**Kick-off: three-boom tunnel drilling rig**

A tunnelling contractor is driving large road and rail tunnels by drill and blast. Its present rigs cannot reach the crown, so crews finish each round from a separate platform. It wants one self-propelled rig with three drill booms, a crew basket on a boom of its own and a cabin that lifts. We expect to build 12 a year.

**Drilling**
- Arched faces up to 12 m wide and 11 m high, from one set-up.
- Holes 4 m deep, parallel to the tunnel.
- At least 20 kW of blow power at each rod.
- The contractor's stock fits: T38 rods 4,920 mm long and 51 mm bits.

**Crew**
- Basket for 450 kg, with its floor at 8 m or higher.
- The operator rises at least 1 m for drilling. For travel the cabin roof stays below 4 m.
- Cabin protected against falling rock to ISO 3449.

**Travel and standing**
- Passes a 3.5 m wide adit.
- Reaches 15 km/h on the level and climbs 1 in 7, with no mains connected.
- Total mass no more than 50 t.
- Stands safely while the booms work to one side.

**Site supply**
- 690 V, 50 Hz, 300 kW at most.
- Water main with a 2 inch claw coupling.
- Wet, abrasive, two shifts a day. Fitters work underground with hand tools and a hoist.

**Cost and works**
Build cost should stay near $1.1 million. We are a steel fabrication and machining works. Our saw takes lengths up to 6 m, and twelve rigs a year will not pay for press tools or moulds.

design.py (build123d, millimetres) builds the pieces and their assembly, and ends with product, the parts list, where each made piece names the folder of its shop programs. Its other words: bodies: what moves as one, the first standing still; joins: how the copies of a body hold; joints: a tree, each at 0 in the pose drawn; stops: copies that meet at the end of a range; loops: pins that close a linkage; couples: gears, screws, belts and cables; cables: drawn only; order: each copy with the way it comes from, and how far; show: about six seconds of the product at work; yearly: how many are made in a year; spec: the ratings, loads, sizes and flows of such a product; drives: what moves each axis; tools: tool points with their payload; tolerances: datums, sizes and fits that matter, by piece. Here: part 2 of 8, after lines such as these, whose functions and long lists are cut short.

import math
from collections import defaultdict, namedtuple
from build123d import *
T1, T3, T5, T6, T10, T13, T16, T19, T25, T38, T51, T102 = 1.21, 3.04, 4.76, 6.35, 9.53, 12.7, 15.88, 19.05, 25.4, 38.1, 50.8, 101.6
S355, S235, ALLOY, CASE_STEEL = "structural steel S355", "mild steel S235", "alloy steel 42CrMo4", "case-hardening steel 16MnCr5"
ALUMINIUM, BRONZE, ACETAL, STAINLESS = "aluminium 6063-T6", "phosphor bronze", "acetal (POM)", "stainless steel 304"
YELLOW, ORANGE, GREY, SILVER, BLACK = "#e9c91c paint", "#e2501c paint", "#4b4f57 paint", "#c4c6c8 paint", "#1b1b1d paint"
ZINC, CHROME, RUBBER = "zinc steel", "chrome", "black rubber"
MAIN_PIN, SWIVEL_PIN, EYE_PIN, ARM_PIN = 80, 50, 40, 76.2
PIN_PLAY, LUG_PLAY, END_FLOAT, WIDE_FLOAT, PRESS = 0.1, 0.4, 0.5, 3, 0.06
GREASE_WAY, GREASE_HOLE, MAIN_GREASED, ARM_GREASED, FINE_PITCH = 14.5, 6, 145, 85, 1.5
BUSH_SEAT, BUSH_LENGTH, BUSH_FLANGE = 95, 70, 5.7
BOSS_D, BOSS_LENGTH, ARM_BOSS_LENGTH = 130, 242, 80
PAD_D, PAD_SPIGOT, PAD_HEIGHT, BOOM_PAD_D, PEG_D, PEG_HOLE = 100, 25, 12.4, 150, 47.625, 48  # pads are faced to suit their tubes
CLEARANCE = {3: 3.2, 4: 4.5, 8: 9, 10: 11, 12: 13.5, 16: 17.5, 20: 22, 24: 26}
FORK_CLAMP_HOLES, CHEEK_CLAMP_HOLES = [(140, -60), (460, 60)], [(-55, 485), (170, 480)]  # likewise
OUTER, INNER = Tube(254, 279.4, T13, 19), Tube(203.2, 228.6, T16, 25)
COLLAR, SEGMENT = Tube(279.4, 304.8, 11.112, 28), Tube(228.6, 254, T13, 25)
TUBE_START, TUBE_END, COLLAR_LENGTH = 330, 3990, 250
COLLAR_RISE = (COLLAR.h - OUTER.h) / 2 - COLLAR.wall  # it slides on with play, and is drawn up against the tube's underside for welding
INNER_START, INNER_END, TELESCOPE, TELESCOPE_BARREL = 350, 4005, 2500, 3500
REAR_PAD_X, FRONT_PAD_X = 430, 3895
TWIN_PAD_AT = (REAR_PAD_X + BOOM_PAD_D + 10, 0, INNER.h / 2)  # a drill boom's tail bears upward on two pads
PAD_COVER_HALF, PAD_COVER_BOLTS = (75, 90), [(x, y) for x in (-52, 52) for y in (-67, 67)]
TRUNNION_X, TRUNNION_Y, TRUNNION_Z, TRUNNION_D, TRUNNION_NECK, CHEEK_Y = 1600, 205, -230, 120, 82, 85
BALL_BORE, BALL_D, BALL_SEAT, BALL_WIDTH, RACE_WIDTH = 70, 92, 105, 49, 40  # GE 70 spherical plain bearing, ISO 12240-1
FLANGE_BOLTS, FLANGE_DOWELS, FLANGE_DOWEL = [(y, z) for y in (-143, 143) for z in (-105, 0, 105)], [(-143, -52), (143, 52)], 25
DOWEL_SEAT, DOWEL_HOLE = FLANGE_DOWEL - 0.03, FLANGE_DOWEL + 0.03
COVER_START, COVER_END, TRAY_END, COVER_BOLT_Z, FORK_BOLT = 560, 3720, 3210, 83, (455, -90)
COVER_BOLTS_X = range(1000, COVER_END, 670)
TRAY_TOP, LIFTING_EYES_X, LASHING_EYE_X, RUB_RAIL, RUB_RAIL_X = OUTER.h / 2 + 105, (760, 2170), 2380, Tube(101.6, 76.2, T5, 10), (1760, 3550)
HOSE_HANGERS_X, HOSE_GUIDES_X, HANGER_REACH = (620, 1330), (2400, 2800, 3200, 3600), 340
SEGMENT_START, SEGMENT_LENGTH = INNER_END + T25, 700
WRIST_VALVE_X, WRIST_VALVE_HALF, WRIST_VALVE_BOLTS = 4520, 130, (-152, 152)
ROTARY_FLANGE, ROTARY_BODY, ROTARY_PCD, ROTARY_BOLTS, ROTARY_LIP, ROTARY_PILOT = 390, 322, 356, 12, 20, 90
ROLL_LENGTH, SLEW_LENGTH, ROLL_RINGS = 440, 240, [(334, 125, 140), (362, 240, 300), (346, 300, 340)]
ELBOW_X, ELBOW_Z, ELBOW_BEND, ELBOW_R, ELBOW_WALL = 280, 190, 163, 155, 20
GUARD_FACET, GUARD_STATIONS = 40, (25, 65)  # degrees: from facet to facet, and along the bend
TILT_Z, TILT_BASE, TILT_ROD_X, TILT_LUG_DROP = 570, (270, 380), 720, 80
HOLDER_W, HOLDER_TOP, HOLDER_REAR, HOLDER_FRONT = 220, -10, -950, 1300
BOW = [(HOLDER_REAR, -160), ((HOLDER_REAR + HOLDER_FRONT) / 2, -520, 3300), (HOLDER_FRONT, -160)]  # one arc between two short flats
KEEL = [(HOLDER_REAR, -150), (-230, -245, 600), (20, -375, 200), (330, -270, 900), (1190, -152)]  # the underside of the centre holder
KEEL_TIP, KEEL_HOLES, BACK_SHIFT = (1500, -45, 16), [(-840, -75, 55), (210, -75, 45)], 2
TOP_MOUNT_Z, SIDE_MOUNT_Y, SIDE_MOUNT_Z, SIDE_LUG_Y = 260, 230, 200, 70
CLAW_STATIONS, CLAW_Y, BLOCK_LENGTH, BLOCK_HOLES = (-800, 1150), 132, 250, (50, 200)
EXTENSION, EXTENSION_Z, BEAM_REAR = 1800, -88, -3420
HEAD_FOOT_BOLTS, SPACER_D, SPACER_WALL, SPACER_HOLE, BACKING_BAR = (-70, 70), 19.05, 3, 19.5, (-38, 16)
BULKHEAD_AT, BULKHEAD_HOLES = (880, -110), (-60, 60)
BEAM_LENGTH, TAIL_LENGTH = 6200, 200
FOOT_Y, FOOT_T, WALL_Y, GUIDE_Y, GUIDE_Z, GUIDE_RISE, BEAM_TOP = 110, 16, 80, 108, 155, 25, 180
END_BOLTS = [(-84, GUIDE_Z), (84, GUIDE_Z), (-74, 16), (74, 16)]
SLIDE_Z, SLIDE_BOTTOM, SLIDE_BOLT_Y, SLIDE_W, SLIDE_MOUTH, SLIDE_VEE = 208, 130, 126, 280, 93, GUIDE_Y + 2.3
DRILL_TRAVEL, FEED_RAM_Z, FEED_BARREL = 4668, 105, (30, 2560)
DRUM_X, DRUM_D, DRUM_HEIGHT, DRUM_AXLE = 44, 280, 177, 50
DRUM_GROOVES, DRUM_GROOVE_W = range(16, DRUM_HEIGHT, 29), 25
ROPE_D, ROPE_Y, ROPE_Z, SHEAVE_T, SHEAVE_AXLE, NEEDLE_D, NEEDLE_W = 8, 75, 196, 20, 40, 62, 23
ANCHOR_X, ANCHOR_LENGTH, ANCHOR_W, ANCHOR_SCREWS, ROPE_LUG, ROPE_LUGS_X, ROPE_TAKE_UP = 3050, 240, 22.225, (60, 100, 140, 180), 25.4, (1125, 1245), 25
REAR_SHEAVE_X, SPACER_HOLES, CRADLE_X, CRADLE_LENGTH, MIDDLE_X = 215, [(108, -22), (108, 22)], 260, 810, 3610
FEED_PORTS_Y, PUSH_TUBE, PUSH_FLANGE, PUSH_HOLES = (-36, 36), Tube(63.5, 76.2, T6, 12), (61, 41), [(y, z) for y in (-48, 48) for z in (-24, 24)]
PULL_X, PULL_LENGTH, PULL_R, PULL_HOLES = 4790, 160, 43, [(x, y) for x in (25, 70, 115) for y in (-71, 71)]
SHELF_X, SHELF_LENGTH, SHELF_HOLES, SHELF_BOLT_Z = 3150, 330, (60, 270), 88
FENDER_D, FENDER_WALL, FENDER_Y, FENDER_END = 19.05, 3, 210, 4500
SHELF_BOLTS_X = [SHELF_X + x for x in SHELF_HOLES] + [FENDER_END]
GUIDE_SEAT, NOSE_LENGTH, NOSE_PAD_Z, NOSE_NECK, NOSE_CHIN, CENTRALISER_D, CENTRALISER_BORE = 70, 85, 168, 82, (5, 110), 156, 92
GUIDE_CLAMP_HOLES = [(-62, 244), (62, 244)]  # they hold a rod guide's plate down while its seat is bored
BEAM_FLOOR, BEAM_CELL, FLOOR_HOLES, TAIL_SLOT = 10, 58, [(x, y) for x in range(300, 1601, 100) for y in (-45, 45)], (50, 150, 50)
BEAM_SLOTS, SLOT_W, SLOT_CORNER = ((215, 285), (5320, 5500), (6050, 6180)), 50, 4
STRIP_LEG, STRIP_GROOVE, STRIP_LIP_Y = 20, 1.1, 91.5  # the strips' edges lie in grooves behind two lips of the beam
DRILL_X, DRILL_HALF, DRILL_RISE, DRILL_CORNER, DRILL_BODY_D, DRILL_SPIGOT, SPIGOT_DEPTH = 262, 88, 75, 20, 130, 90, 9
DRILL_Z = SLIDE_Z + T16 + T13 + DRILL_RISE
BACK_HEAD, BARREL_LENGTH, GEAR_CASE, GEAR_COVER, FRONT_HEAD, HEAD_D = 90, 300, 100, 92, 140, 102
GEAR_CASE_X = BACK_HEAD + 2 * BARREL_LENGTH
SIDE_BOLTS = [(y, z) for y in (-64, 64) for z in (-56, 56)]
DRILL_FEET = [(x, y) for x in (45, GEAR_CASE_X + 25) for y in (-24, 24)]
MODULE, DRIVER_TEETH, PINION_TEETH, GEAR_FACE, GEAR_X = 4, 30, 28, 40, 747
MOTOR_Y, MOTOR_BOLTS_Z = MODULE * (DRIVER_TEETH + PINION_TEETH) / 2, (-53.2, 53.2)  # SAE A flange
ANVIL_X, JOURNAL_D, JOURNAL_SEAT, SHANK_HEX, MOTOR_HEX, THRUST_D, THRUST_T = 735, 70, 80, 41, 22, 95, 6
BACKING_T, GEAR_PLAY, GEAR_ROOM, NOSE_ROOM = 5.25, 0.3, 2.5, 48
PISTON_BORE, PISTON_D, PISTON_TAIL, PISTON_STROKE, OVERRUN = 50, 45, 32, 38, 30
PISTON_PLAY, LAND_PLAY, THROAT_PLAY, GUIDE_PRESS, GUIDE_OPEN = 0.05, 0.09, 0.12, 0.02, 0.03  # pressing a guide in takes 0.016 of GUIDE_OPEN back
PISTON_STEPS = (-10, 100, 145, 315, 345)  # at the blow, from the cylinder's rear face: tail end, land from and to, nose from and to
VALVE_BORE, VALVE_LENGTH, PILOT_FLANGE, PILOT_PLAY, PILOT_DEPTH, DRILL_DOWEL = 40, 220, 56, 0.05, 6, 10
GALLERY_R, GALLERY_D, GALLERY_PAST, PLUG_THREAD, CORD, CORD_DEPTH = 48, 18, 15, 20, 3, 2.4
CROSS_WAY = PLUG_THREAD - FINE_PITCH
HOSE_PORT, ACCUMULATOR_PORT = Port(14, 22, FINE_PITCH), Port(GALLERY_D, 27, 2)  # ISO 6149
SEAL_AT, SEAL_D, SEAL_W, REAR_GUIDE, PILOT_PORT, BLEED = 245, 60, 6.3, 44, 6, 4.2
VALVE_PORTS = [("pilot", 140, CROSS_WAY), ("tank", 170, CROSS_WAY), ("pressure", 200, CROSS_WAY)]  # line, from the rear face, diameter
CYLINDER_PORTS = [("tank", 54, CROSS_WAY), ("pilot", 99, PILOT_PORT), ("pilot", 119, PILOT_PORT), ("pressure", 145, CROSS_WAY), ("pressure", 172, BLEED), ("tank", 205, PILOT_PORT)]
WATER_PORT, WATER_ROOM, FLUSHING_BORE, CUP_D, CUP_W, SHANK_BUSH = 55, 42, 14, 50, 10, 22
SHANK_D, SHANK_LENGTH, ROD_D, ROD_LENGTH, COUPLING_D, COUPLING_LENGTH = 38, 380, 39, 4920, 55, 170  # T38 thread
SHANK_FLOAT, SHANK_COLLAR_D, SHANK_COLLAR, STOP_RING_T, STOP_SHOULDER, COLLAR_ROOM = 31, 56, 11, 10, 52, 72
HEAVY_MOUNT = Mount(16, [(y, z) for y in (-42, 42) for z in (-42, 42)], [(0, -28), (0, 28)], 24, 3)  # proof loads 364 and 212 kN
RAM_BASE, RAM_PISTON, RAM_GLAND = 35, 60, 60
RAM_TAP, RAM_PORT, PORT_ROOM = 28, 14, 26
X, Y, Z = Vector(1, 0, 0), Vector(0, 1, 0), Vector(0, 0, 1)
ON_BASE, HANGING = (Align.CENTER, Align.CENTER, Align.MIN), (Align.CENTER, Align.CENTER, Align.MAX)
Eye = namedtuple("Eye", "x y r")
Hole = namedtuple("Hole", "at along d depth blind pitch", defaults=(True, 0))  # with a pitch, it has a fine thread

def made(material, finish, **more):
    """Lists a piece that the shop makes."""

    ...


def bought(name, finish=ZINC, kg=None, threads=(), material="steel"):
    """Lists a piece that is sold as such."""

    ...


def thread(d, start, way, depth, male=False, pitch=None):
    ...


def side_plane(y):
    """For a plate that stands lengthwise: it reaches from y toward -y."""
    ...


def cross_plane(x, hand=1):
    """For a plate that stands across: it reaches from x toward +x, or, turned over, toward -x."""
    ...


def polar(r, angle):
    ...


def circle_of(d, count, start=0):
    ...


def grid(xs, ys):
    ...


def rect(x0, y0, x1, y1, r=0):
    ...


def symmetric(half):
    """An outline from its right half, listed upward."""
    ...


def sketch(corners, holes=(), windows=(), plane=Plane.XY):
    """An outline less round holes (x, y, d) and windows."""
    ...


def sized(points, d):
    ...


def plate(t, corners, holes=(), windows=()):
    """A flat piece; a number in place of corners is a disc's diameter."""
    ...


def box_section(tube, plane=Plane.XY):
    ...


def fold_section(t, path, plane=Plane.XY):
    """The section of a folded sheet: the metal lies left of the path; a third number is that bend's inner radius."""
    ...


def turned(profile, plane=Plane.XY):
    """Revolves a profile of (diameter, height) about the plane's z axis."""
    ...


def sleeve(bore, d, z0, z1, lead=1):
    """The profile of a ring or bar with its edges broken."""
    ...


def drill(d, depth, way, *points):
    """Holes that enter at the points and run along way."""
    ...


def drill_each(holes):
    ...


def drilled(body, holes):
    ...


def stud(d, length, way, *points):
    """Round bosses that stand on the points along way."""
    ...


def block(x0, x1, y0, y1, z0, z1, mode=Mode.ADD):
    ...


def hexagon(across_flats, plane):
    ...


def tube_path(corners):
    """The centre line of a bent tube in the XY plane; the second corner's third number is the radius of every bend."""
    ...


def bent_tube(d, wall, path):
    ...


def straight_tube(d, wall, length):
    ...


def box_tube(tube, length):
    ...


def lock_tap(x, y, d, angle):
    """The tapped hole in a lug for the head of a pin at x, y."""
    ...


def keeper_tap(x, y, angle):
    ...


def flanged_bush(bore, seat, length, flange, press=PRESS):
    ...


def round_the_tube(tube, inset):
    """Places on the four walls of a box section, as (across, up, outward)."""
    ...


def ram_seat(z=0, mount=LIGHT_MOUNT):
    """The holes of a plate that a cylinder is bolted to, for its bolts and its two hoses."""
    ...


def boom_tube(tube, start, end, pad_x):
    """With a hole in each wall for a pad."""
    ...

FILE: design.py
@made(S355, YELLOW)
def make_outer_tube():
    with BuildPart() as part:
        boom_tube(OUTER, TUBE_START, TUBE_END, FRONT_PAD_X)
        for s in (-1, 1):
            drill(10, OUTER.wall, -Y * s, *[(x, s * OUTER.w / 2, COVER_BOLT_Z) for x in COVER_BOLTS_X])
            drill(16, OUTER.wall, -Y * s, (FORK_BOLT[0], s * OUTER.w / 2, FORK_BOLT[1]))
    return part.part


FORK_HOLES = [(0, 0, MAIN_PIN), keeper_tap(0, 0, 0), *sized(FORK_CLAMP_HOLES, CLEARANCE[8])]


@made(S355, YELLOW)
def make_boom_fork():
    corners = [Eye(0, 0, 100), (200, -100, 200), (330, -125, 60), (520, -125, 30), (545, 20, 300), (500, 150, 200), (385, 320, 25), (300, 170, 80)]
    return plate(T25, corners, FORK_HOLES + [(385, 205, 56), (350, 10, 40), (*FORK_BOLT, CLEARANCE[16])])


@made(S355, YELLOW)
def make_boom_bulkhead():
    y, z = OUTER.w / 2 - 4, OUTER.h / 2 - 4
    return plate(T25, rect(-y, -z, y, z, OUTER.r), ram_seat(mount=HEAVY_MOUNT))


def on_collar(tube):
    """The seats of the four pad covers."""
    return [Plane((FRONT_PAD_X, y, z and z + COLLAR_RISE), X, (0, *out)) for y, z, out in round_the_tube(tube, 0)]


def collar(tube):
    with BuildPart() as part:
        extrude(box_section(tube, Plane((TUBE_END - COLLAR_LENGTH, 0, COLLAR_RISE), Y, X)), amount=COLLAR_LENGTH)
        for seat in on_collar(tube):
            drill(PEG_HOLE, tube.wall, -seat.z_dir, seat.origin)
            drill(10, tube.wall, -seat.z_dir, *[seat.from_local_coords(p) for p in PAD_COVER_BOLTS])
    return part.part


@made(S355, YELLOW)
def make_collar():
    return collar(COLLAR)


@made(S355, YELLOW)
def make_pad_cover():
    x, y = PAD_COVER_HALF
    return plate(T10, rect(-x, -y, x, y, 25), sized(PAD_COVER_BOLTS, CLEARANCE[10]) + [(0, 0, PEG_HOLE)])


@made(S355, YELLOW)
def make_pad_peg():
    return plate(43, PEG_D)


@made(S355, YELLOW)
def make_trunnion_cheek():
    top = -OUTER.h / 2 - TRUNNION_Z
    return plate(T25, [(-160, top), Eye(0, 0, 88), (480, top - 14), (480, top)], [(0, 0, TRUNNION_D + LUG_PLAY)])


def trunnion(ball_y):
    shoulder, end, stub = ball_y - BALL_WIDTH / 2, ball_y + BALL_WIDTH / 2 - 0.2, BALL_BORE - 0.04
    half = [(TRUNNION_D, shoulder - 45), (TRUNNION_NECK, shoulder - 10), (TRUNNION_NECK, shoulder), (stub, shoulder), (stub, end - 1), (stub - 2, end), (0, end)]
    with BuildPart() as part:
        add(turned(half + [(d, -z) for d, z in reversed(half)]))
        for s in (-1, 1):
            drill(16, 34, -Z * s, (0, 0, s * end))
    return part.part


@made(S355, YELLOW)
def make_trunnion():
    return trunnion(TRUNNION_Y)


def boom_lid(top, end, start=COVER_START, half=OUTER.w / 2, bolts=COVER_BOLTS_X):
    low = COVER_BOLT_Z - 25
    with BuildPart() as part:
        extrude(fold_section(T3, [(-half, low), (-half, top), (half, top), (half, low)], cross_plane(start)), amount=end - start)
        drill(CLEARANCE[10], 2 * (half + T3), Y, *[(x, -half - T3, COVER_BOLT_Z) for x in bolts if x < end])
    return part.part


@made(S235, YELLOW)
def make_boom_cover():
    return boom_lid(OUTER.h / 2 + 12, COVER_END)


@made(S235, YELLOW)
def make_hose_tray():
    return boom_lid(TRAY_TOP, TRAY_END)


@made(S355, YELLOW)
def make_lifting_eye():
    """For slings, lashings and harnesses."""
    return plate(T13, [(-55, 0), (55, 0), Eye(0, 36, 30)], [(0, 36, 30)])


@made(S235, BLACK)
def make_rub_rail():
    return box_tube(RUB_RAIL, RUB_RAIL_X[1] - RUB_RAIL_X[0])


@made(S355, YELLOW)
def make_hose_guide():
    return plate(T13, [(0, -120), (110, -120, 25), (110, 30, 25), (0, 30)], windows=[rect(14, -104, 94, 14, 15)])


@made(S355, YELLOW)
def make_hose_hanger():
    return plate(T13, [(0, -110), (HANGER_REACH, -90, 25), (HANGER_REACH, 70, 25), (150, 70, 40), (90, 30, 40), (0, 30)], windows=[rect(180, -70, HANGER_REACH - 16, 54, 15)])


@made(S355, SILVER)
def make_inner_tube():
    with BuildPart() as part:
        boom_tube(INNER, INNER_START, INNER_END, REAR_PAD_X)
        drill(PEG_HOLE, INNER.wall, -Z, TWIN_PAD_AT)
    return part.part


FLANGE = rect(-168, -168, 168, 168, 30)


@made(S355, SILVER)
def make_inner_flange():
    return plate(T25, FLANGE, sized(FLANGE_BOLTS, 20) + sized(FLANGE_DOWELS, DOWEL_SEAT) + [(0, 0, CLEARANCE[HEAVY_MOUNT.rod_thread])])


@made(S355, YELLOW)
def make_mating_flange():
    return plate(T25, FLANGE, sized(FLANGE_BOLTS, CLEARANCE[20]) + sized(FLANGE_DOWELS, DOWEL_HOLE) + [(0, 0, 90)])


@made(S355, YELLOW)
def make_segment_tube():
    with BuildPart() as part:
        extrude(box_section(SEGMENT, cross_plane(SEGMENT_START + T25)), amount=SEGMENT_LENGTH - 2 * T25)
        for s in (-1, 1):
            drill(12, SEGMENT.wall, Y * -s, *[(WRIST_VALVE_X + x, s * SEGMENT.w / 2, 0) for x in WRIST_VALVE_BOLTS])
    return part.part


@bought("valve block with CAN driver, 24 V 3 A, 250 bar: proportional sections for roll, feed swing, tilt, extension, feed, rotation and percussion; water and air valves", ZINC, 38)
def make_wrist_valves():
    with BuildPart() as part:
        block(-WRIST_VALVE_HALF - 42, WRIST_VALVE_HALF + 42, -40, 40, 0, 14)
        extrude(sketch(rect(-WRIST_VALVE_HALF, -112, WRIST_VALVE_HALF, 112, 10)), amount=156)
        drill(CLEARANCE[12], 14, Z, *[(x, 0, 0) for x in WRIST_VALVE_BOLTS])
    return part.part


ROTARY_HOLES = circle_of(ROTARY_PCD, ROTARY_BOLTS)
PILOT_CLAMP_HOLES = circle_of(140, 2)  # they hold a flange while its pilot hole is bored


@made(S355, YELLOW)
def make_round_flange():
    return plate(T25, ROTARY_FLANGE, sized(ROTARY_HOLES, 16) + sized(PILOT_CLAMP_HOLES, CLEARANCE[8]) + [(0, 0, ROTARY_PILOT)])


# ---------------------------------------------------------------- wrist


def rotary_housing(length):
    top = length - 50
    with BuildPart() as part:
        add(turned([(0, -8), (ROTARY_PILOT - 0.2, -8), (ROTARY_PILOT - 0.2, 0), (ROTARY_FLANGE, 0), (ROTARY_FLANGE, ROTARY_LIP), (ROTARY_BODY, ROTARY_LIP), (ROTARY_BODY, top - 44), (ROTARY_BODY + 8, top - 40), (ROTARY_BODY + 8, top), (200, top), (200, top - 40), (260, top - 40), (260, 60), (200, 60), (200, 30), (0, 30)]))
        drill(CLEARANCE[16], ROTARY_LIP, Z, *[(x, y, 0) for x, y in ROTARY_HOLES])
    return part.part


def rotary_shaft(length):
    top = length - 50
    with BuildPart() as part:
        add(turned([(0, 31), (199.8, 31), (199.8, 60.2), (259, 60.2), (259, top - 40.2), (199.8, top - 40.2), (199.8, top + 2), (ROTARY_BODY, top + 2), (ROTARY_BODY, length - ROTARY_LIP), (ROTARY_FLANGE, length - ROTARY_LIP), (ROTARY_FLANGE, length), (ROTARY_PILOT - 0.2, length), (ROTARY_PILOT - 0.2, length + 8), (0, length + 8)]))
        drill(CLEARANCE[16], ROTARY_LIP, -Z, *[(x, y, length) for x, y in ROTARY_HOLES])
    return part.part


ROLL_UNIT = "helical hydraulic rotary actuator, 380 deg, 20 kNm at 210 bar, with counterbalance valve and angle sensor"
SLEW_UNIT = "helical hydraulic rotary actuator, 270 deg, 20 kNm at 210 bar, with counterbalance valve and angle sensor"


@bought(ROLL_UNIT, YELLOW, 125)
def make_roll_housing():
    with BuildPart() as part:
        add(rotary_housing(ROLL_LENGTH))
        for d, start, end in ROLL_RINGS:
            add(turned(sleeve(ROTARY_BODY - 20, d, start, end, 3)))
    return part.part


@bought(ROLL_UNIT, YELLOW, 95)
def make_roll_shaft():
    return rotary_shaft(ROLL_LENGTH)


@bought(SLEW_UNIT, YELLOW, 80)
def make_slew_housing():
    return rotary_housing(SLEW_LENGTH)


@bought(SLEW_UNIT, YELLOW, 65)
def make_slew_shaft():
    return rotary_shaft(SLEW_LENGTH)


ELBOW_AXIS = Axis((ELBOW_X - ELBOW_BEND, 0, ELBOW_BEND), -Y)
ELBOW_SECTION = Plane((ELBOW_X - ELBOW_BEND, 0, 0), -Z, X)
ELBOW_ENDS = Plane((T25, 0, 0), Y, X), Plane((ELBOW_X, 0, ELBOW_Z - T25), X, -Z)


def elbow_bend(r, past=0):
    """A round bar along the elbow's centre line, which runs past both ends."""
    with BuildPart() as part:
        revolve(sketch(2 * r, plane=ELBOW_SECTION), ELBOW_AXIS, 90)
        stud(2 * r, ELBOW_X - ELBOW_BEND - T25 + past, X, (T25 - past, 0, 0))
        stud(2 * r, ELBOW_Z - ELBOW_BEND - T25 + past, Z, (ELBOW_X, 0, ELBOW_BEND))
    return part.part


def on_elbow(angle, r, station=45):
    """A point so far along the bend and so far round from its outside, and the way out there."""
    (down, ahead), (outward, sideways) = polar(1, station), polar(1, angle)
    back = X * ahead - Z * down
    out = back * outward + Y * sideways
    return ELBOW_AXIS.position + back * ELBOW_BEND + out * r, out


@made("cast steel", YELLOW)
def make_elbow():
    with BuildPart() as part:
        add(elbow_bend(ELBOW_R))
        add(elbow_bend(ELBOW_R - ELBOW_WALL, 1), mode=Mode.SUBTRACT)
        for station, angle in grid(GUARD_STATIONS, (-GUARD_FACET, GUARD_FACET)):
            at, out = on_elbow(angle, ELBOW_R + 1, station)
            drill(10, ELBOW_WALL + 3, -out, at)
    return part.part


@made(S355, "#8d9094 paint")
def make_elbow_guard():
    """One of two troughs that meet in a ridge on the outside of the bend."""
    lean = math.tan(math.radians(GUARD_FACET / 2))
    facet, half = 2 * ELBOW_R * lean, math.floor((ELBOW_BEND + ELBOW_R) * lean) - 2
    reach, drop = polar(facet, GUARD_FACET)
    with BuildPart() as part:
        extrude(fold_section(T5, [(-facet / 2 - reach, -drop), (-facet / 2, 0), (facet / 2, 0), (facet / 2 + reach, -drop)], cross_plane(-half)), amount=2 * half)
        for s, end in grid((-1, 1), (-1, 1)):
            wing = Plane((0, s * facet / 2, 0), X * s, (0, s * drop, reach))
            extrude(sketch([(end * half, 6), (end * half, facet), (end * (half - drop * lean), facet)], plane=wing), amount=T5, mode=Mode.SUBTRACT)
            drill(CLEARANCE[10], T5, wing.z_dir, wing.from_local_coords((0, facet / 2)))
    return part.part


BRACKET_Z = ELBOW_Z + SLEW_LENGTH


@made(S355, YELLOW)
def make_bracket_cheek():  # the pair is welded on a turned spacer that sets its gap
    seat = BRACKET_Z + T25
    corners = [(-85, seat), (150, seat), (200, BRACKET_Z - 15, 15), Eye(*TILT_BASE, 48), (250, 500, 120), Eye(0, TILT_Z, 80)]
    return plate(T25, corners, [(0, TILT_Z, MAIN_PIN), keeper_tap(0, TILT_Z, -90), (*TILT_BASE, EYE_PIN), lock_tap(*TILT_BASE, EYE_PIN, 90), *sized(CHEEK_CLAMP_HOLES, CLEARANCE[8])])


# ---------------------------------------------------------------- feed holder


def holder_side(underside, holes=()):
    top, shelf, half = HOLDER_TOP - 2, HOLDER_TOP - T19, BLOCK_LENGTH / 2 + 25
    edge = [(HOLDER_FRONT, shelf), (CLAW_STATIONS[1] - half, shelf), (CLAW_STATIONS[1] - half, top), (CLAW_STATIONS[0] + half, top), (CLAW_STATIONS[0] + half, shelf), (HOLDER_REAR, shelf)]
    return plate(T13, underside + edge, [*holes, *[(BULKHEAD_AT[0] + x, BULKHEAD_AT[1], 12) for x in BULKHEAD_HOLES]])


def holder_back(underside):
    """Rolled to lie flush with the edges of the two sides."""
    width, points = HOLDER_W - 2 * T13, [Vector(*corner[:2]) for corner in underside]
    bends = [(b.X, b.Y, corner[2] - T10 * ((b - a).cross(c - b).Z > 0)) for corner, a, b, c in zip(underside[1:], points, points[1:], points[2:])]
    return extrude(fold_section(T10, [underside[0], *bends, underside[-1]], side_plane(width / 2)).moved(Pos(X * BACK_SHIFT)), amount=width)


@made(S355, YELLOW)
def make_holder_side():
    return holder_side(BOW)


@made(S355, YELLOW)
def make_centre_holder_side():
    return holder_side([*KEEL[:-1], (*KEEL[-1], 300), Eye(*KEEL_TIP)], [(0, -TOP_MOUNT_Z, BOSS_D + LUG_PLAY), *KEEL_HOLES])


BOW_RUN = (Vector(BOW[1][0], 0, BOW[1][1]) - Vector(BOW[0][0], 0, BOW[0][1])).normalized()
BOW_DRAIN = Hole(Vector(BOW[1][0], 0, BOW[1][1] + BOW[1][2] * (1 / BOW_RUN.X - 1) - 1), Z, 50, T10 + 2, False)


@made(S355, YELLOW)
def make_holder_back():
    with BuildPart() as part:
        holder_back(BOW)
        drill_each([BOW_DRAIN])
        drill(60, T10 + 4, BOW_RUN.cross(Y), Vector(BOW[0][0], 0, BOW[0][1] - 1) + BOW_RUN * 62)
    return part.part


@made(S355, YELLOW)
def make_centre_holder_back():
    with BuildPart() as part:
        holder_back(KEEL)
    return part.part


@made(S355, YELLOW)
def make_holder_end():
    corners = rect(-HOLDER_W / 2, BOW[0][1], HOLDER_W / 2, HOLDER_TOP - 4, 6)
    return plate(T19, corners, ram_seat(EXTENSION_Z))


CLAW_HOLES = grid([x - BLOCK_LENGTH / 2 for x in BLOCK_HOLES], (-CLAW_Y, CLAW_Y))


@made(S355, YELLOW)
def make_claw_plate():
    half = BLOCK_LENGTH / 2 + 25
    return plate(T19, rect(-half, -155, half, 155), sized(CLAW_HOLES, 12) + sized(grid([0], HEAD_FOOT_BOLTS), CLEARANCE[12]))


CLAW_TOP = 30


@made(ACETAL, "black plastic")
def make_claw():
    slot = FOOT_Y + 0.4
    section = [(91, HOLDER_TOP), (150, HOLDER_TOP), (150, CLAW_TOP), (93, CLAW_TOP), (93, FOOT_T + 0.4), (slot, FOOT_T + 0.4), (slot, -0.1), (91, -0.1)]
    with BuildPart() as part:
        extrude(sketch(section, plane=cross_plane(-BLOCK_LENGTH / 2)), amount=BLOCK_LENGTH)
        drill(SPACER_HOLE, CLAW_TOP - HOLDER_TOP, -Z, *[(x, y, CLAW_TOP) for x, y in CLAW_HOLES if y > 0])
    return part.part


@made(S355, ZINC)
def make_backing_bar():
    """It backs a claw or a slide block. Its bolts, set with thread locker, are drawn to 30 kN on steel spacers, so no preload lies on the acetal."""
    half = BLOCK_LENGTH / 2
    return plate(T6, rect(-half, BACKING_BAR[0], half, BACKING_BAR[1], 5), [(x - half, 0, CLEARANCE[12]) for x in BLOCK_HOLES])


@made(S355, ZINC)
def make_claw_spacer():
    return straight_tube(SPACER_D, SPACER_WALL, CLAW_TOP - HOLDER_TOP)


@made(S355, YELLOW)
def make_side_lug():
    top = SIDE_MOUNT_Z - HOLDER_W / 2
    return plate(T25, [(-230, top), (-230, top - 14), Eye(0, 0, 88), (330, top - 14), (330, top)], [(0, 0, BOSS_D + LUG_PLAY)])


@made(S355, YELLOW)
def make_eye_lug():
    """A lug for a cylinder's eye; it stands on y = 0."""
    return plate(T19, [(-58, 0), Eye(0, -TILT_LUG_DROP, 42), (58, 0)], [(0, -TILT_LUG_DROP, EYE_PIN), lock_tap(0, -TILT_LUG_DROP, EYE_PIN, 90)])


BULKHEAD_FOOT, BULKHEAD_PORTS = 14, (70, 125, 180, 235, 290)


@bought("hose bulkhead with ten G 3/4 adapters", ZINC, 9)
def make_hose_bulkhead():
    with BuildPart() as part:
        block(-80, 80, -28, 28, 0, BULKHEAD_FOOT)
        block(-12, 12, -28, 28, 0, 325)
        for z in BULKHEAD_PORTS:
            extrude(hexagon(41, Plane((0, 0, z), Y, X)), amount=32, both=True)
            stud(34, 160, X, (-80, 0, z))
        drill(CLEARANCE[12], BULKHEAD_FOOT, Z, *[(x, 0, 0) for x in BULKHEAD_HOLES])
    return part.part


# ---------------------------------------------------------------- feed


def beam_section(x):
    """An open channel over a closed cell, with a foot flange and a V guide between two lips on each side."""
    inner, deep = WALL_Y - 12, STRIP_LEG + 0.2
    flank = [(GUIDE_Y - 2, 2), (GUIDE_Y - deep, deep), (GUIDE_Y - deep + STRIP_GROOVE, deep + STRIP_GROOVE), (STRIP_LIP_Y, GUIDE_Y + 2 * STRIP_GROOVE - STRIP_LIP_Y), (STRIP_LIP_Y, GUIDE_RISE)]
    guide = [(y, GUIDE_Z - z) for y, z in reversed(flank)] + [(y, GUIDE_Z + z) for y, z in flank]
    half = [(FOOT_Y, 0), (FOOT_Y, FOOT_T), (90, FOOT_T), (WALL_Y, 30), (WALL_Y, GUIDE_Z - GUIDE_RISE), *guide, (64, BEAM_TOP), (64, 140), (inner, 130), (inner, BEAM_CELL)]
    return sketch(symmetric(half), windows=[rect(-60, BEAM_FLOOR, 60, BEAM_CELL - BEAM_FLOOR)], plane=cross_plane(x))

def beam_slot(start, end):
    half, c = SLOT_W / 2, SLOT_CORNER
    side = [(start, c - half), (start + c, -half), (end - c, -half), (end, c - half)]
    return side + [(x, -y) for x, y in reversed(side)]


@made(ALUMINIUM, "aluminium")
def make_feed_beam():
    with BuildPart() as part:
        extrude(beam_section(TAIL_LENGTH), amount=BEAM_LENGTH - TAIL_LENGTH)
        drill(12, 36, -X, *[(BEAM_LENGTH, y, z) for y, z in END_BOLTS])
        drill(12, 34, Z, *[(PULL_X + x, y, 0) for x, y in PULL_HOLES])
        drill(CLEARANCE[8], BEAM_FLOOR, Z, *[(x, y, 0) for x, y in FLOOR_HOLES])
        for start, end in BEAM_SLOTS:
            extrude(sketch(beam_slot(start, end)), amount=BEAM_CELL, mode=Mode.SUBTRACT)
        drill(10, 28, -Z, *[(ANCHOR_X + x, -ROPE_Y, BEAM_TOP) for x in ANCHOR_SCREWS])
        for s in (-1, 1):
            drill(8, 12, -Y * s, *[(x, s * WALL_Y, SHELF_BOLT_Z) for x in SHELF_BOLTS_X])
    return part.part


@made(ALUMINIUM, "aluminium")
def make_beam_tail():  # the saw takes 6000, so the beam's last 200 are welded on
    with BuildPart() as part:
        extrude(beam_section(0), amount=TAIL_LENGTH)
        drill(12, 38, X, *[(0, y, z) for y, z in END_BOLTS])
        start, end, width = TAIL_SLOT
        extrude(sketch(rect(start, -width / 2, end, width / 2, 8)), amount=BEAM_FLOOR, mode=Mode.SUBTRACT)
    return part.part


@made(STAINLESS, STAINLESS)
def make_guide_strip():
    """It is slid into its grooves from the beam's end, and the end plates keep it there."""
    edge, half = GUIDE_Y - STRIP_LEG, BEAM_LENGTH / 4 - 0.1
    with BuildPart() as part:
        extrude(fold_section(T1, [(edge, STRIP_LEG), (GUIDE_Y, 0), (edge, -STRIP_LEG)], cross_plane(-half)), amount=2 * half)
    return part.part


@made(ACETAL, "black plastic")
def make_slide_block():
    tip, mouth = SLIDE_VEE, SLIDE_MOUTH
    section = [(mouth, SLIDE_BOTTOM), (SLIDE_W / 2, SLIDE_BOTTOM), (SLIDE_W / 2, SLIDE_Z), (mouth, SLIDE_Z), (mouth, GUIDE_Z + tip - mouth), (tip, GUIDE_Z), (mouth, GUIDE_Z - tip + mouth)]
    with BuildPart() as part:
        extrude(sketch(section, plane=cross_plane(-BLOCK_LENGTH / 2)), amount=BLOCK_LENGTH)
        drill(SPACER_HOLE, SLIDE_Z - SLIDE_BOTTOM, -Z, *[(x - BLOCK_LENGTH / 2, SLIDE_BOLT_Y, SLIDE_Z) for x in BLOCK_HOLES])
    return part.part


@made(S355, ZINC)
def make_slide_spacer():
    return straight_tube(SPACER_D, SPACER_WALL, SLIDE_Z - SLIDE_BOTTOM)


def slide_holes(*starts):
    return grid([start + x for start in starts for x in BLOCK_HOLES], (-SLIDE_BOLT_Y, SLIDE_BOLT_Y))


def slide_plate(length, starts, holes, windows=()):
    return plate(T16, rect(0, -SLIDE_W / 2 - 4, length, SLIDE_W / 2 + 4, 10), sized(slide_holes(*starts), 12) + holes, windows)


CRADLE_BLOCKS, MIDDLE_SHEAVE_X = (0, CRADLE_LENGTH - BLOCK_LENGTH), 165


@made(S355, SILVER)
def make_cradle():
    """The nuts that tighten both ropes are reached through its window."""
    window = rect(ROPE_LUGS_X[0] + ROPE_LUG - CRADLE_X, ROPE_Y - 40, ROPE_LUGS_X[1] - CRADLE_X, ROPE_Y + 40, 10)
    return slide_plate(MIDDLE_X - DRILL_TRAVEL / 2 - CRADLE_X, CRADLE_BLOCKS, [(DRILL_X - CRADLE_X + x, y, CLEARANCE[12]) for x, y in DRILL_FEET], [window])


@made(S355, SILVER)
def make_rope_lug():
    with BuildPart() as part:
        block(0, ROPE_LUG, -ROPE_LUG, ROPE_LUG / 2, -ROPE_LUG, 0)
        drill(CLEARANCE[12], ROPE_LUG, X, (0, 0, ROPE_Z - SLIDE_Z))
    return part.part


ANCHOR_SEAT = 15
ANCHOR_HOLES = [Hole(Vector(x, 0, ROPE_Z - BEAM_TOP), way, 12, 36) for x, way in ((0, X), (ANCHOR_LENGTH, -X))]
ANCHOR_HOLES += [Hole(Vector(x, 0, ROPE_LUG), -Z, *size) for x in ANCHOR_SCREWS for size in ((CLEARANCE[10], ROPE_LUG, False), (17, ROPE_LUG - ANCHOR_SEAT))]


@made(S355, ZINC)
def make_rope_anchor():
    """The standing ends of both ropes are screwed into it."""
    return drilled(plate(ROPE_LUG, rect(0, -ANCHOR_W / 2, ANCHOR_LENGTH, ANCHOR_W / 2)), ANCHOR_HOLES)


def rope_stud(length):
    return turned([(0, -length), (12, -length), (12, 0), (15, 2), (15, 60), (ROPE_D + 1, 66), (0, 66)])


@bought("swaged stud M12 x 28 on compacted wire rope 8 mm, 60 kN", ZINC, 0.1, [thread(12, (0, 0, 0), -Z, 28, male=True)])
def make_anchor_stud():
    return rope_stud(28)


@bought("swaged stud M12 x 80 on compacted wire rope 8 mm, 60 kN", ZINC, 0.15, [thread(12, (0, 0, 0), -Z, 80, male=True)])
def make_tension_stud():
    return rope_stud(80)


@made(S355, SILVER)
def make_drill_seat():
    return plate(T13, rect(-24, -55, 24, 55, 8), [(0, y, CLEARANCE[12]) for _, y in DRILL_FEET[:2]])


@made(S355, BLACK)
def make_drum_carriage():
    return slide_plate(BLOCK_LENGTH, [0], [(REAR_SHEAVE_X, 0, SHEAVE_AXLE + PIN_PLAY)] + sized(SPACER_HOLES, CLEARANCE[12]))


@made(S355, SILVER)
def make_middle_carriage():
    return slide_plate(BLOCK_LENGTH, [0], [(MIDDLE_SHEAVE_X, 0, SHEAVE_AXLE + PIN_PLAY)])


SPACER_W, SPACER_HEIGHT = 76.2, T51


@made(S355, BLACK)
def make_carriage_spacer():
    return plate(SPACER_HEIGHT, rect(FEED_BARREL[0], -SPACER_W / 2, FEED_BARREL[0] + 100, SPACER_W / 2), sized(SPACER_HOLES, CLEARANCE[12]))


@made(S355, BLACK)
def make_drum_axle():
    top = 24 + DRUM_HEIGHT + END_FLOAT
    with BuildPart() as part:
        add(turned([(0, 0), (70, 0), (70, 24), (DRUM_AXLE - 0.3, 24), (DRUM_AXLE - 0.3, top - 2), (DRUM_AXLE - 2, top), (0, top)]))
        drill(16, 34, -Z, (0, 0, top))
    return part.part


@made(ACETAL, "black plastic")
def make_hose_drum():
    floor, half = DRUM_D - 36, DRUM_GROOVE_W / 2
    grooves = [p for z in DRUM_GROOVES for p in ((DRUM_D, z - half), (floor, z - half), (floor, z + half), (DRUM_D, z + half))]
    return turned([(DRUM_AXLE, 0), (DRUM_D, 0), *grooves, (DRUM_D, DRUM_HEIGHT), (DRUM_AXLE, DRUM_HEIGHT)])


SHEAVE_D, GROOVE_R = 2 * ROPE_Y + 12, 0.53 * ROPE_D


def sheave_blank():
    return turned(sleeve(NEEDLE_D - 0.03, SHEAVE_D, -SHEAVE_T / 2, SHEAVE_T / 2))


@made("steel C45", ZINC)
def make_rope_sheave():
    with BuildPart() as part:
        add(sheave_blank())
        with BuildSketch(Plane.XZ), Locations((ROPE_Y + 10, 0)):
            SlotCenterToCenter(20, 2 * GROOVE_R)
        revolve(axis=Axis.Z, mode=Mode.SUBTRACT)
    return part.part


@bought("needle roller bearing NA 4908 2RS, 40 x 62 x 23, greased for life, static rating 67 kN", "steel", 0.25)
def make_sheave_bearing():
    return turned(sleeve(SHEAVE_AXLE, NEEDLE_D, 0, NEEDLE_W, 0.6))


@made(S355, ZINC)
def make_sheave_axle():
    """Welded through its carriage; the cap clamps the bearing's inner ring on it."""
    return drilled(turned(sleeve(0, SHEAVE_AXLE - 0.02, -T16, NEEDLE_W - END_FLOAT)), [Hole(Z * (NEEDLE_W - END_FLOAT), -Z, 16, 34)])


FEED_RAM = f"hydraulic feed cylinder 63/45 x {DRILL_TRAVEL // 2}, 250 bar, fed through its rod, with a relief of 125 bar on its push and stroke sensor"
FEED_FLOOR = FEED_BARREL[1] - RAM_BASE
FEED_THREADS = [thread(12, (x, y, SLIDE_Z - SPACER_HEIGHT - FEED_RAM_Z), -Z, 38) for x, y in SPACER_HOLES] + [thread(12, (FEED_BARREL[1], y, z), -X, 25) for y, z in PUSH_HOLES]
PUSH_RIM, PUSH_END = rect(-PUSH_FLANGE[0], -PUSH_FLANGE[1], *PUSH_FLANGE, 8), MIDDLE_X + 80


@bought(FEED_RAM, BLACK, 32, FEED_THREADS)
def make_feed_barrel():
    (rear, front), top = FEED_BARREL, SLIDE_Z - SPACER_HEIGHT - FEED_RAM_Z
    with BuildPart() as part:
        stud(76, front - rear, X, (rear, 0, 0))
        block(rear, rear + 100, -40, 40, -40, top)
        extrude(sketch(PUSH_RIM, plane=cross_plane(front)), amount=-25)
        drill(63, DRILL_TRAVEL / 2 + RAM_PISTON, -X, (FEED_FLOOR, 0, 0))
        drill(45.2, 200, X, (rear, 0, 0))
        drill(12, 38, -Z, *[(x, y, top) for x, y in SPACER_HOLES])
        drill(12, 25, -X, *[(front, y, z) for y, z in PUSH_HOLES])
    return part.part


@bought(FEED_RAM, CHROME, 22, [thread(20, (0, 0, 0), X, 40)])
def make_feed_rod():
    with BuildPart() as part:
        stud(45, FEED_FLOOR, X, (0, 0, 0))
        stud(62.8, RAM_PISTON, -X, (FEED_FLOOR, 0, 0))
        block(0, 26, -50, 50, -23, 23)
        drill(RAM_PORT, 20, X, *[(0, y, 0) for y in FEED_PORTS_Y])
        drill(20, 40, X, (0, 0, 0))
    return part.part


@made(S355, SILVER)
def make_push_bar():
    """As stiff as the barrel and flanged to it in line: the two buckle at 300 kN, and the relief holds the cylinder to 39."""
    return box_tube(PUSH_TUBE, PUSH_END + 10 - FEED_BARREL[1] - T19)


@made(S355, SILVER)
def make_push_flange():
    return plate(T19, PUSH_RIM, sized(PUSH_HOLES, CLEARANCE[12]))


@made(S355, SILVER)
def make_push_web():
    """Two of these carry the thrust up into the middle carriage."""
    tail, neck, low, high = MIDDLE_X - 140, MIDDLE_X + 4, FEED_RAM_Z - 22, FEED_RAM_Z + 22
    return plate(T25, [(tail, low, 8), (PUSH_END, low, 8), (PUSH_END, SLIDE_Z), (neck, SLIDE_Z), (neck, BEAM_TOP - 8, 20), (tail, high, 8)])


GUIDE_HOLES = [(0, DRILL_Z, GUIDE_SEAT), *sized(GUIDE_CLAMP_HOLES, CLEARANCE[8])]


@made(S355, SILVER)
def make_middle_guide():
    seat = SLIDE_Z + T16
    return plate(T25, symmetric([(120, seat), (120, seat + 60, 20), (70, DRILL_Z + 75, 25)]), GUIDE_HOLES)


@made(ACETAL, "black plastic")
def make_guide_bush():
    """Its flange is recessed for the coupling or the bit."""
    d, recess = GUIDE_SEAT + 0.1, COUPLING_D + 3
    return turned([(d - 2, -T25), (d, 2 - T25), (d, 0), (88, 0), (88, 10), (recess, 10), (recess, 0), (ROD_D + 9, 0), (ROD_D + 3, -3), (ROD_D + 3, -T25)])


@made(S355, SILVER)
def make_rear_plate():
    return plate(T19, rect(-FOOT_Y, -8, FOOT_Y, BEAM_TOP + 4, 10), sized(END_BOLTS, CLEARANCE[12]) + [(0, FEED_RAM_Z, CLEARANCE[20])] + sized(grid(FEED_PORTS_Y, [FEED_RAM_Z]), 20.5))


@made(S355, YELLOW)
def make_nose_plate():
    half = [(FOOT_Y, -8, 12), (FOOT_Y, 40, 20), (92, 85, 60), (FOOT_Y, 130, 20), (FOOT_Y, 182, 20), (NOSE_NECK, 205, 20), (NOSE_NECK, DRILL_Z + 110, 25)]
    return plate(T25, symmetric(half), sized(END_BOLTS, CLEARANCE[12]) + GUIDE_HOLES)


@made(S355, YELLOW)
def make_centraliser():
    """The bit draws back into it, and is kept on line while a hole is collared."""
    d, bore = CENTRALISER_D, CENTRALISER_BORE
    return turned([(bore, 0), (d - 4, 0), (d, 2), (d, 28), (d - 16, 36), (d - 24, NOSE_LENGTH - 14), (d - 44, NOSE_LENGTH - 2), (bore + 8, NOSE_LENGTH - 2), (bore, NOSE_LENGTH - 8)])


@made(S355, YELLOW)
def make_nose_cheek():
    return plate(T13, [(0, NOSE_CHIN[0]), (NOSE_LENGTH, NOSE_CHIN[1]), (NOSE_LENGTH, 232), (0, 232)])


@made(S355, YELLOW)
def make_nose_chin():
    """It shuts the slanting underside of the two cheeks."""
    return plate(T6, symmetric([(58, 8, 5), (46, math.floor(math.hypot(NOSE_LENGTH, NOSE_CHIN[1] - NOSE_CHIN[0])) - 10, 5)]))


@made(S355, YELLOW)
def make_nose_guard():
    """An ear on each side of the centraliser; the feed is slung by them."""
    corners = [(0, 225), (28, 225, 10), (55, 300, 60), (48, 385, 40), Eye(52, 438, 34), (-5, 445, 40), Eye(-55, 425, 28), (0, 390, 15)]
    return plate(T19, corners, [(52, 438, 28)])


@made(S355, YELLOW)
def make_pad_plate():
    return plate(T19, [Eye(0, NOSE_PAD_Z - 25, 62), Eye(0, NOSE_PAD_Z + 25, 62)], [(0, NOSE_PAD_Z, 16)])


@bought("feed dowel, rubber on steel, 228 x 90, M16 stud", RUBBER, 4.5, [thread(16, (0, 0, 0), -Z, 19, male=True)], "rubber")
def make_feed_dowel():
    with BuildPart() as part:
        revolve(sketch([(0, 0), (114, 0, 12), (114, 72, 40), (50, 90, 120), (0, 90)], plane=Plane.XZ), Axis.Z)
        stud(16, 19, -Z, (0, 0, 0))
    return part.part


@made(S355, SILVER)
def make_pull_base():
    return plate(T13, [(0, -88, 10), (PULL_LENGTH - 25, -88, 15), (PULL_LENGTH, -45, 15), (PULL_LENGTH, 45, 15), (PULL_LENGTH - 25, 88, 15), (0, 88, 10)], sized(PULL_HOLES, CLEARANCE[12]))


@made(S355, SILVER)
def make_pull_bracket():
    return plate(T25, [(-50, -T13), Eye(0, EXTENSION_Z, PULL_R), (50, -T13)], [(0, EXTENSION_Z, CLEARANCE[20])])


@made(S355, SILVER)
def make_pull_gusset():
    return plate(T13, [(T25, EXTENSION_Z - 20), (PULL_LENGTH - 5, -T13 - 4), (PULL_LENGTH - 5, -T13), (T25, -T13)])


SHELF_OUT, SHELF_FLOOR = 330, 62


@made(S235, SILVER)
def make_hose_shelf():
    path = [(WALL_Y, 116), (WALL_Y, SHELF_FLOOR - 12), (SHELF_OUT, SHELF_FLOOR - 12), (SHELF_OUT, 420)]
    with BuildPart() as part:
        extrude(fold_section(T5, path, cross_plane(-SHELF_LENGTH / 2)), amount=SHELF_LENGTH)
        drill(CLEARANCE[8], T5, Y, *[(x - SHELF_LENGTH / 2, WALL_Y, SHELF_BOLT_Z) for x in SHELF_HOLES])
    return part.part


FENDER = [(SHELF_X + SHELF_LENGTH - 100, FENDER_Y), (FENDER_END - 70, FENDER_Y, 40), (FENDER_END, FENDER_Y - 70), (FENDER_END, WALL_Y + T5)]
FENDER_Z = SHELF_FLOOR - 12 + T5 + FENDER_D / 2


@made(S235, SILVER)
def make_hose_fender():
    """It keeps the hose loop off the guides."""
    return bent_tube(FENDER_D, FENDER_WALL, tube_path(FENDER))


@made(S235, SILVER)
def make_fender_foot():
    return plate(T5, rect(-20, SHELF_FLOOR - 12, 20, SHELF_BOLT_Z + 14, 5), [(0, SHELF_BOLT_Z, CLEARANCE[8])])


# ---------------------------------------------------------------- rock drill

# The front chamber always stands under pressure and throws the piston back (373 mm2); the valve switches the room behind its tail (804 mm2)
# between pressure and tank. The room behind the land (1159 mm2) is on tank, and breathes into an accumulator of its own, at 10 bar.
# The land turns the valve over: it lays one pilot port on pressure 23 mm into the return, and the other on tank at the blow.
# At 230 bar, less the losses of the ways, the stroke is 34 mm, a blow has 305 J, and there are 75 a second: 23 kW from 83 l/min.
# With the bit off the rock the shank floats out of reach; the land shuts the pressure port, and the oil before it stops the piston in 26 mm.
DRILL_FINISH = "#3a3c40 paint"
SIDE_BOLT_LENGTH, SIDE_BOLT_IN, CYLINDER_X = 850, 38, BACK_HEAD + BARREL_LENGTH
GALLERIES, DOWEL_AT = {"pressure": -X, "tank": X, "pilot": -Y}, Y * GALLERY_R  # seen along the barrels' axis
RING_BORE, GALLERY_RING = PILOT_FLANGE + 2, GALLERY_D + 2
OIL_PORTS = {"pressure": Vector(BACK_HEAD / 2, -30, DRILL_RISE), "tank": Vector(BACK_HEAD / 2, 30, DRILL_RISE)}
AIR_PORT, PLUG_LENGTH, PORT_DEPTH, SPOT_FACE = Vector(GEAR_CASE_X + 19, 0, DRILL_RISE), 10, 20, 3.5
CUSHION_END, THROAT = PISTON_STEPS[2] + OVERRUN, PISTON_D - PISTON_PLAY + THROAT_PLAY


def port(at, along, depth, size=HOSE_PORT):
    """A tapped port, and the way on from it."""
    return [Hole(at, along, size.way, depth), Hole(at, along, size.thread, PORT_DEPTH, pitch=size.pitch)]


def drill_block(x, length, with_motor):
    """A housing block, with the holes for the side bolts left to its piece."""
    side = MOTOR_Y + 72 if with_motor else DRILL_HALF
    return extrude(sketch(rect(-DRILL_HALF, -DRILL_RISE, side, DRILL_RISE, DRILL_CORNER), plane=cross_plane(x)), amount=length)


def foot_taps(feet):
    return [Hole(Vector(x, y, -DRILL_RISE), Z, 12, 28) for x, y in feet]


BACK_HEAD_HOLES = foot_taps(DRILL_FEET[:2]) + [Hole(Vector(BACK_HEAD, 0, GALLERY_R), -X, DRILL_DOWEL + 0.03, 14)]
for line_name, line_port in OIL_PORTS.items():
    outward = Y * GALLERIES[line_name].X
    BACK_HEAD_HOLES += port(line_port, -Z, DRILL_RISE) + port(X * (BACK_HEAD / 2) + outward * DRILL_HALF, -outward, DRILL_HALF - 22, ACCUMULATOR_PORT)
    BACK_HEAD_HOLES.append(Hole(X * BACK_HEAD + outward * GALLERY_R, -X, GALLERY_D, BACK_HEAD / 2 + GALLERY_PAST))


@made(ALLOY, DRILL_FINISH)
def make_back_head():
    """Pressure and tank each have a port on top, an accumulator at the side and a gallery forward."""
    with BuildPart() as part:
        drill_block(0, BACK_HEAD, False)
        drill(PILOT_FLANGE, PILOT_DEPTH, -X, (BACK_HEAD, 0, 0))
        drill(CLEARANCE[16], BACK_HEAD, X, *[(0, y, z) for y, z in SIDE_BOLTS])
        drill_each(BACK_HEAD_HOLES)
    return part.part


FRONT_SPIGOT = SPIGOT_DEPTH - BUSH_FLANGE - 0.3


def barrel_mouth(bore, z, inward):
    """The seat of a centring flange, and round it the groove of an O-ring."""
    groove = RING_BORE + 2 * CORD
    return [(bore, z + inward * PILOT_DEPTH), (PILOT_FLANGE, z + inward * PILOT_DEPTH), (PILOT_FLANGE, z + inward * CORD_DEPTH), (groove, z + inward * CORD_DEPTH), (groove, z)]


def drill_barrel(rear, front):
    d, end = DRILL_BODY_D, BARREL_LENGTH
    return turned([*rear, (d - 2, 0), (d, 1), (d, end - 1), (d - 2, end), *front])


def ring_seats(*lines):
    return [Hole(GALLERIES[line] * GALLERY_R, Z, GALLERY_RING + 2 * CORD, CORD_DEPTH) for line in lines]


def cross_way(line, z, d):
    """From outside through a gallery into the bore; its mouth is plugged."""
    at, inward = GALLERIES[line] * (DRILL_BODY_D / 2) + Z * z, -GALLERIES[line]
    mouth = {CROSS_WAY: [Hole(at, inward, PLUG_THREAD, PLUG_LENGTH + 6, pitch=FINE_PITCH)], BLEED: [Hole(at, inward, PILOT_PORT, DRILL_BODY_D / 2 - GALLERY_R)]}
    return [Hole(at, inward, d, DRILL_BODY_D / 2 - 16), *mouth.get(d, [])]


RETURN_SEAT = Vector(0, DRILL_BODY_D / 2 - SPOT_FACE, CYLINDER_PORTS[0][1])
VALVE_HOUSING_HOLES = [Hole(GALLERIES[line] * GALLERY_R, Z, GALLERY_D, BARREL_LENGTH / 2 + 5) for line in OIL_PORTS] + ring_seats(*OIL_PORTS)
VALVE_HOUSING_HOLES += [Hole(way * GALLERY_R + Z * BARREL_LENGTH, -Z, GALLERY_D, BARREL_LENGTH - VALVE_PORTS[0][1] + GALLERY_PAST) for way in GALLERIES.values()]
VALVE_HOUSING_HOLES += [hole for way in VALVE_PORTS for hole in cross_way(*way)]
VALVE_HOUSING_HOLES += [Hole(DOWEL_AT + Z * z, way, DRILL_DOWEL - 0.03, 14) for z, way in ((0, Z), (BARREL_LENGTH, -Z))]
CYLINDER_HOLES = [Hole(way * GALLERY_R, Z, GALLERY_D, max(z for other, z, _ in CYLINDER_PORTS if other == line) + GALLERY_PAST) for line, way in GALLERIES.items()]
CYLINDER_HOLES += ring_seats(*GALLERIES) + [hole for way in CYLINDER_PORTS for hole in cross_way(*way)] + [Hole(DOWEL_AT, Z, DRILL_DOWEL + 0.03, 14)]
CYLINDER_HOLES += [Hole(RETURN_SEAT + Y * SPOT_FACE, -Y, 40, SPOT_FACE), *port(RETURN_SEAT, -Y, DRILL_BODY_D / 2 - 20, ACCUMULATOR_PORT)]


def valve_barrel():
    end = BARREL_LENGTH
    return drill_barrel(barrel_mouth(VALVE_BORE, 0, 1), [(PILOT_FLANGE, end), (PILOT_FLANGE, end - PILOT_DEPTH), (VALVE_BORE, end - PILOT_DEPTH)])


@made(ALLOY, DRILL_FINISH)
def make_valve_housing():
    return drilled(valve_barrel(), VALVE_HOUSING_HOLES)


def cylinder_barrel(stock=0):
    """stock is left in the land's bore, the throat and the guide's seat, which are ground in one holding."""
    spigot, end = DRILL_SPIGOT - 0.1, BARREL_LENGTH + FRONT_SPIGOT
    bore, throat, seat = (d - 2 * stock for d in (PISTON_BORE, THROAT, SEAL_D))
    inside = [(seat, end), (seat, SEAL_AT), (throat, SEAL_AT), (throat, CUSHION_END), (bore, CUSHION_END)]
    return drill_barrel(barrel_mouth(bore, 0, 1), [(spigot, BARREL_LENGTH), (spigot, end - 1), (spigot - 2, end), *inside])


@made(ALLOY, DRILL_FINISH)
def make_percussion_cylinder():
    """The throat shuts the cushion, and is drained to tank before the seal."""
    return drilled(cylinder_barrel(), CYLINDER_HOLES)


@made(BRONZE, BRONZE)
def make_piston_guide():
    """It guides the piston in front, and shuts the seal's groove. Its flange is trapped, so a light press holds it."""
    return flanged_bush(PISTON_D + GUIDE_OPEN, SEAL_D, BARREL_LENGTH + FRONT_SPIGOT - SEAL_AT - SEAL_W - 0.2, DRILL_SPIGOT - 2, GUIDE_PRESS)


@made(BRONZE, BRONZE)
def make_tail_guide():
    """It parts the switched room from the one on tank; its flange centres the two barrels, and is trapped between them."""
    d, bore, flange, top = PISTON_BORE + GUIDE_PRESS, PISTON_TAIL + GUIDE_OPEN, PILOT_FLANGE - PILOT_PLAY, PILOT_DEPTH - 0.2
    return turned([(d - 1, -REAR_GUIDE), (d, 2 - REAR_GUIDE), (d, -PILOT_DEPTH), (flange, -PILOT_DEPTH), (flange, top - 1), (flange - 2, top), (bore + 2, top), (bore, top - 1), (bore, -REAR_GUIDE)])


CENTRE_HOLE, PISTON_SIZES = 7, (PISTON_TAIL - PISTON_PLAY, PISTON_BORE - LAND_PLAY, PISTON_D - PISTON_PLAY)


def piston_profile(stock=0):
    """From tail to nose; stock is left on tail, land and shank, for grinding."""
    rear, land_from, land_to, nose_from, front = PISTON_STEPS
    tail, land, shank = (d + 2 * stock for d in PISTON_SIZES)
    steps = [(tail, land_from), (land, land_from), (land, land_to), (shank, land_to), (shank, nose_from - (shank - SHANK_D))]
    return [(PISTON_TAIL - PISTON_PLAY - 2, rear), (tail, rear + 1 + stock), *steps, (SHANK_D, nose_from), (SHANK_D, front - 1), (SHANK_D - 2, front)]


@made(CASE_STEEL, "steel")
def make_impact_piston():
    with BuildPart() as part:
        add(turned([(0, PISTON_STEPS[0]), *piston_profile(), (0, PISTON_STEPS[-1])]))
        with Locations((0, 0, PISTON_STEPS[0])):
            Cone(CENTRE_HOLE * math.tan(math.radians(30)), 0, CENTRE_HOLE, align=ON_BASE, mode=Mode.SUBTRACT)
    return part.part


def o_ring(bore):
    with BuildPart() as part:
        Torus((bore + CORD) / 2, CORD / 2)
    return part.part


@bought(f"ORING {RING_BORE}x{CORD}", RUBBER)
def make_barrel_ring():
    return o_ring(RING_BORE)


@bought(f"ORING {GALLERY_RING}x{CORD}", RUBBER)
def make_gallery_ring():
    return o_ring(GALLERY_RING)


@bought(f"step seal {PISTON_D} x {SEAL_D} x {SEAL_W}, PTFE on an NBR ring, 400 bar, 15 m/s", RUBBER, 0.012, material="rubber NBR")
def make_piston_seal():
    return turned([(PISTON_D - 0.4, 0), (SEAL_D + 1.6, 0), (SEAL_D + 1.6, SEAL_W), (PISTON_D - 0.4, SEAL_W)])


@bought(f"cup seal {SHANK_D} x {CUP_D} x {CUP_W}, polyurethane, for water to 40 bar", RUBBER, 0.008, material="TPU")
def make_cup_seal():
    return turned([(SHANK_D - 0.8, 0), (CUP_D + 0.8, 0), (CUP_D + 0.8, CUP_W), (SHANK_D - 0.8, CUP_W)])


@bought("screw plug M20x1.5, DIN 906, with sealant", ZINC, 0.018, [thread(PLUG_THREAD, (0, 0, -1), -Z, PLUG_LENGTH, True, FINE_PITCH)])
def make_gallery_plug():
    with BuildPart() as part:
        stud(PLUG_THREAD, PLUG_LENGTH, -Z, (0, 0, -1))
        extrude(hexagon(10, Plane.XY), amount=-6, mode=Mode.SUBTRACT)
    return part.part


@bought(f"expander plug {PILOT_PORT} mm, 350 bar", ZINC, 0.002)
def make_port_plug():
    return turned(sleeve(0, PILOT_PORT + 0.04, -8, -0.5, 0.5))


DRIVER_POCKET, PINION_POCKET = MODULE * (DRIVER_TEETH + 2) + 6, MODULE * (PINION_TEETH + 2) + 6
COVER_X, HUB_LENGTH, HUB_D, BACKLASH, HEX_PLAY = GEAR_CASE_X + GEAR_CASE, 25, JOURNAL_D - 0.1, 0.3, 0.3
GEAR_POCKET, GEAR_WIDTH, HUB_TOP = COVER_X - GEAR_X + GEAR_ROOM, COVER_X - GEAR_X - GEAR_PLAY, GEAR_FACE + HUB_LENGTH
THRUST_X, HEAD_X, COVER_DOWELS = GEAR_X - 2 * THRUST_T - BACKING_T, COVER_X + GEAR_COVER, [(-78, 0), (168, 55)]
SHANK_COLLAR_X, JOURNAL_LENGTH = GEAR_X + HUB_TOP + GEAR_PLAY, HUB_LENGTH - 1
STOP_X = SHANK_COLLAR_X + SHANK_COLLAR + SHANK_FLOAT
COVER_HOLES = [Hole(Vector(COVER_X, y, z), X, DRILL_DOWEL + 0.03, 14) for y, z in COVER_DOWELS]
GEAR_HOUSING_HOLES = [Hole(hole.at, -X, DRILL_DOWEL - 0.03, 14) for hole in COVER_HOLES]
GEAR_HOUSING_HOLES += foot_taps(DRILL_FEET[2:]) + [Hole(Vector(GEAR_X + GEAR_FACE / 2, 0, -DRILL_RISE), Z, 6, 20)]
GEAR_HOUSING_HOLES += [Hole(AIR_PORT, -Z, HOSE_PORT.thread, PORT_DEPTH, pitch=HOSE_PORT.pitch), Hole(AIR_PORT - X * 7, -Z, 5, DRILL_RISE - 30)]
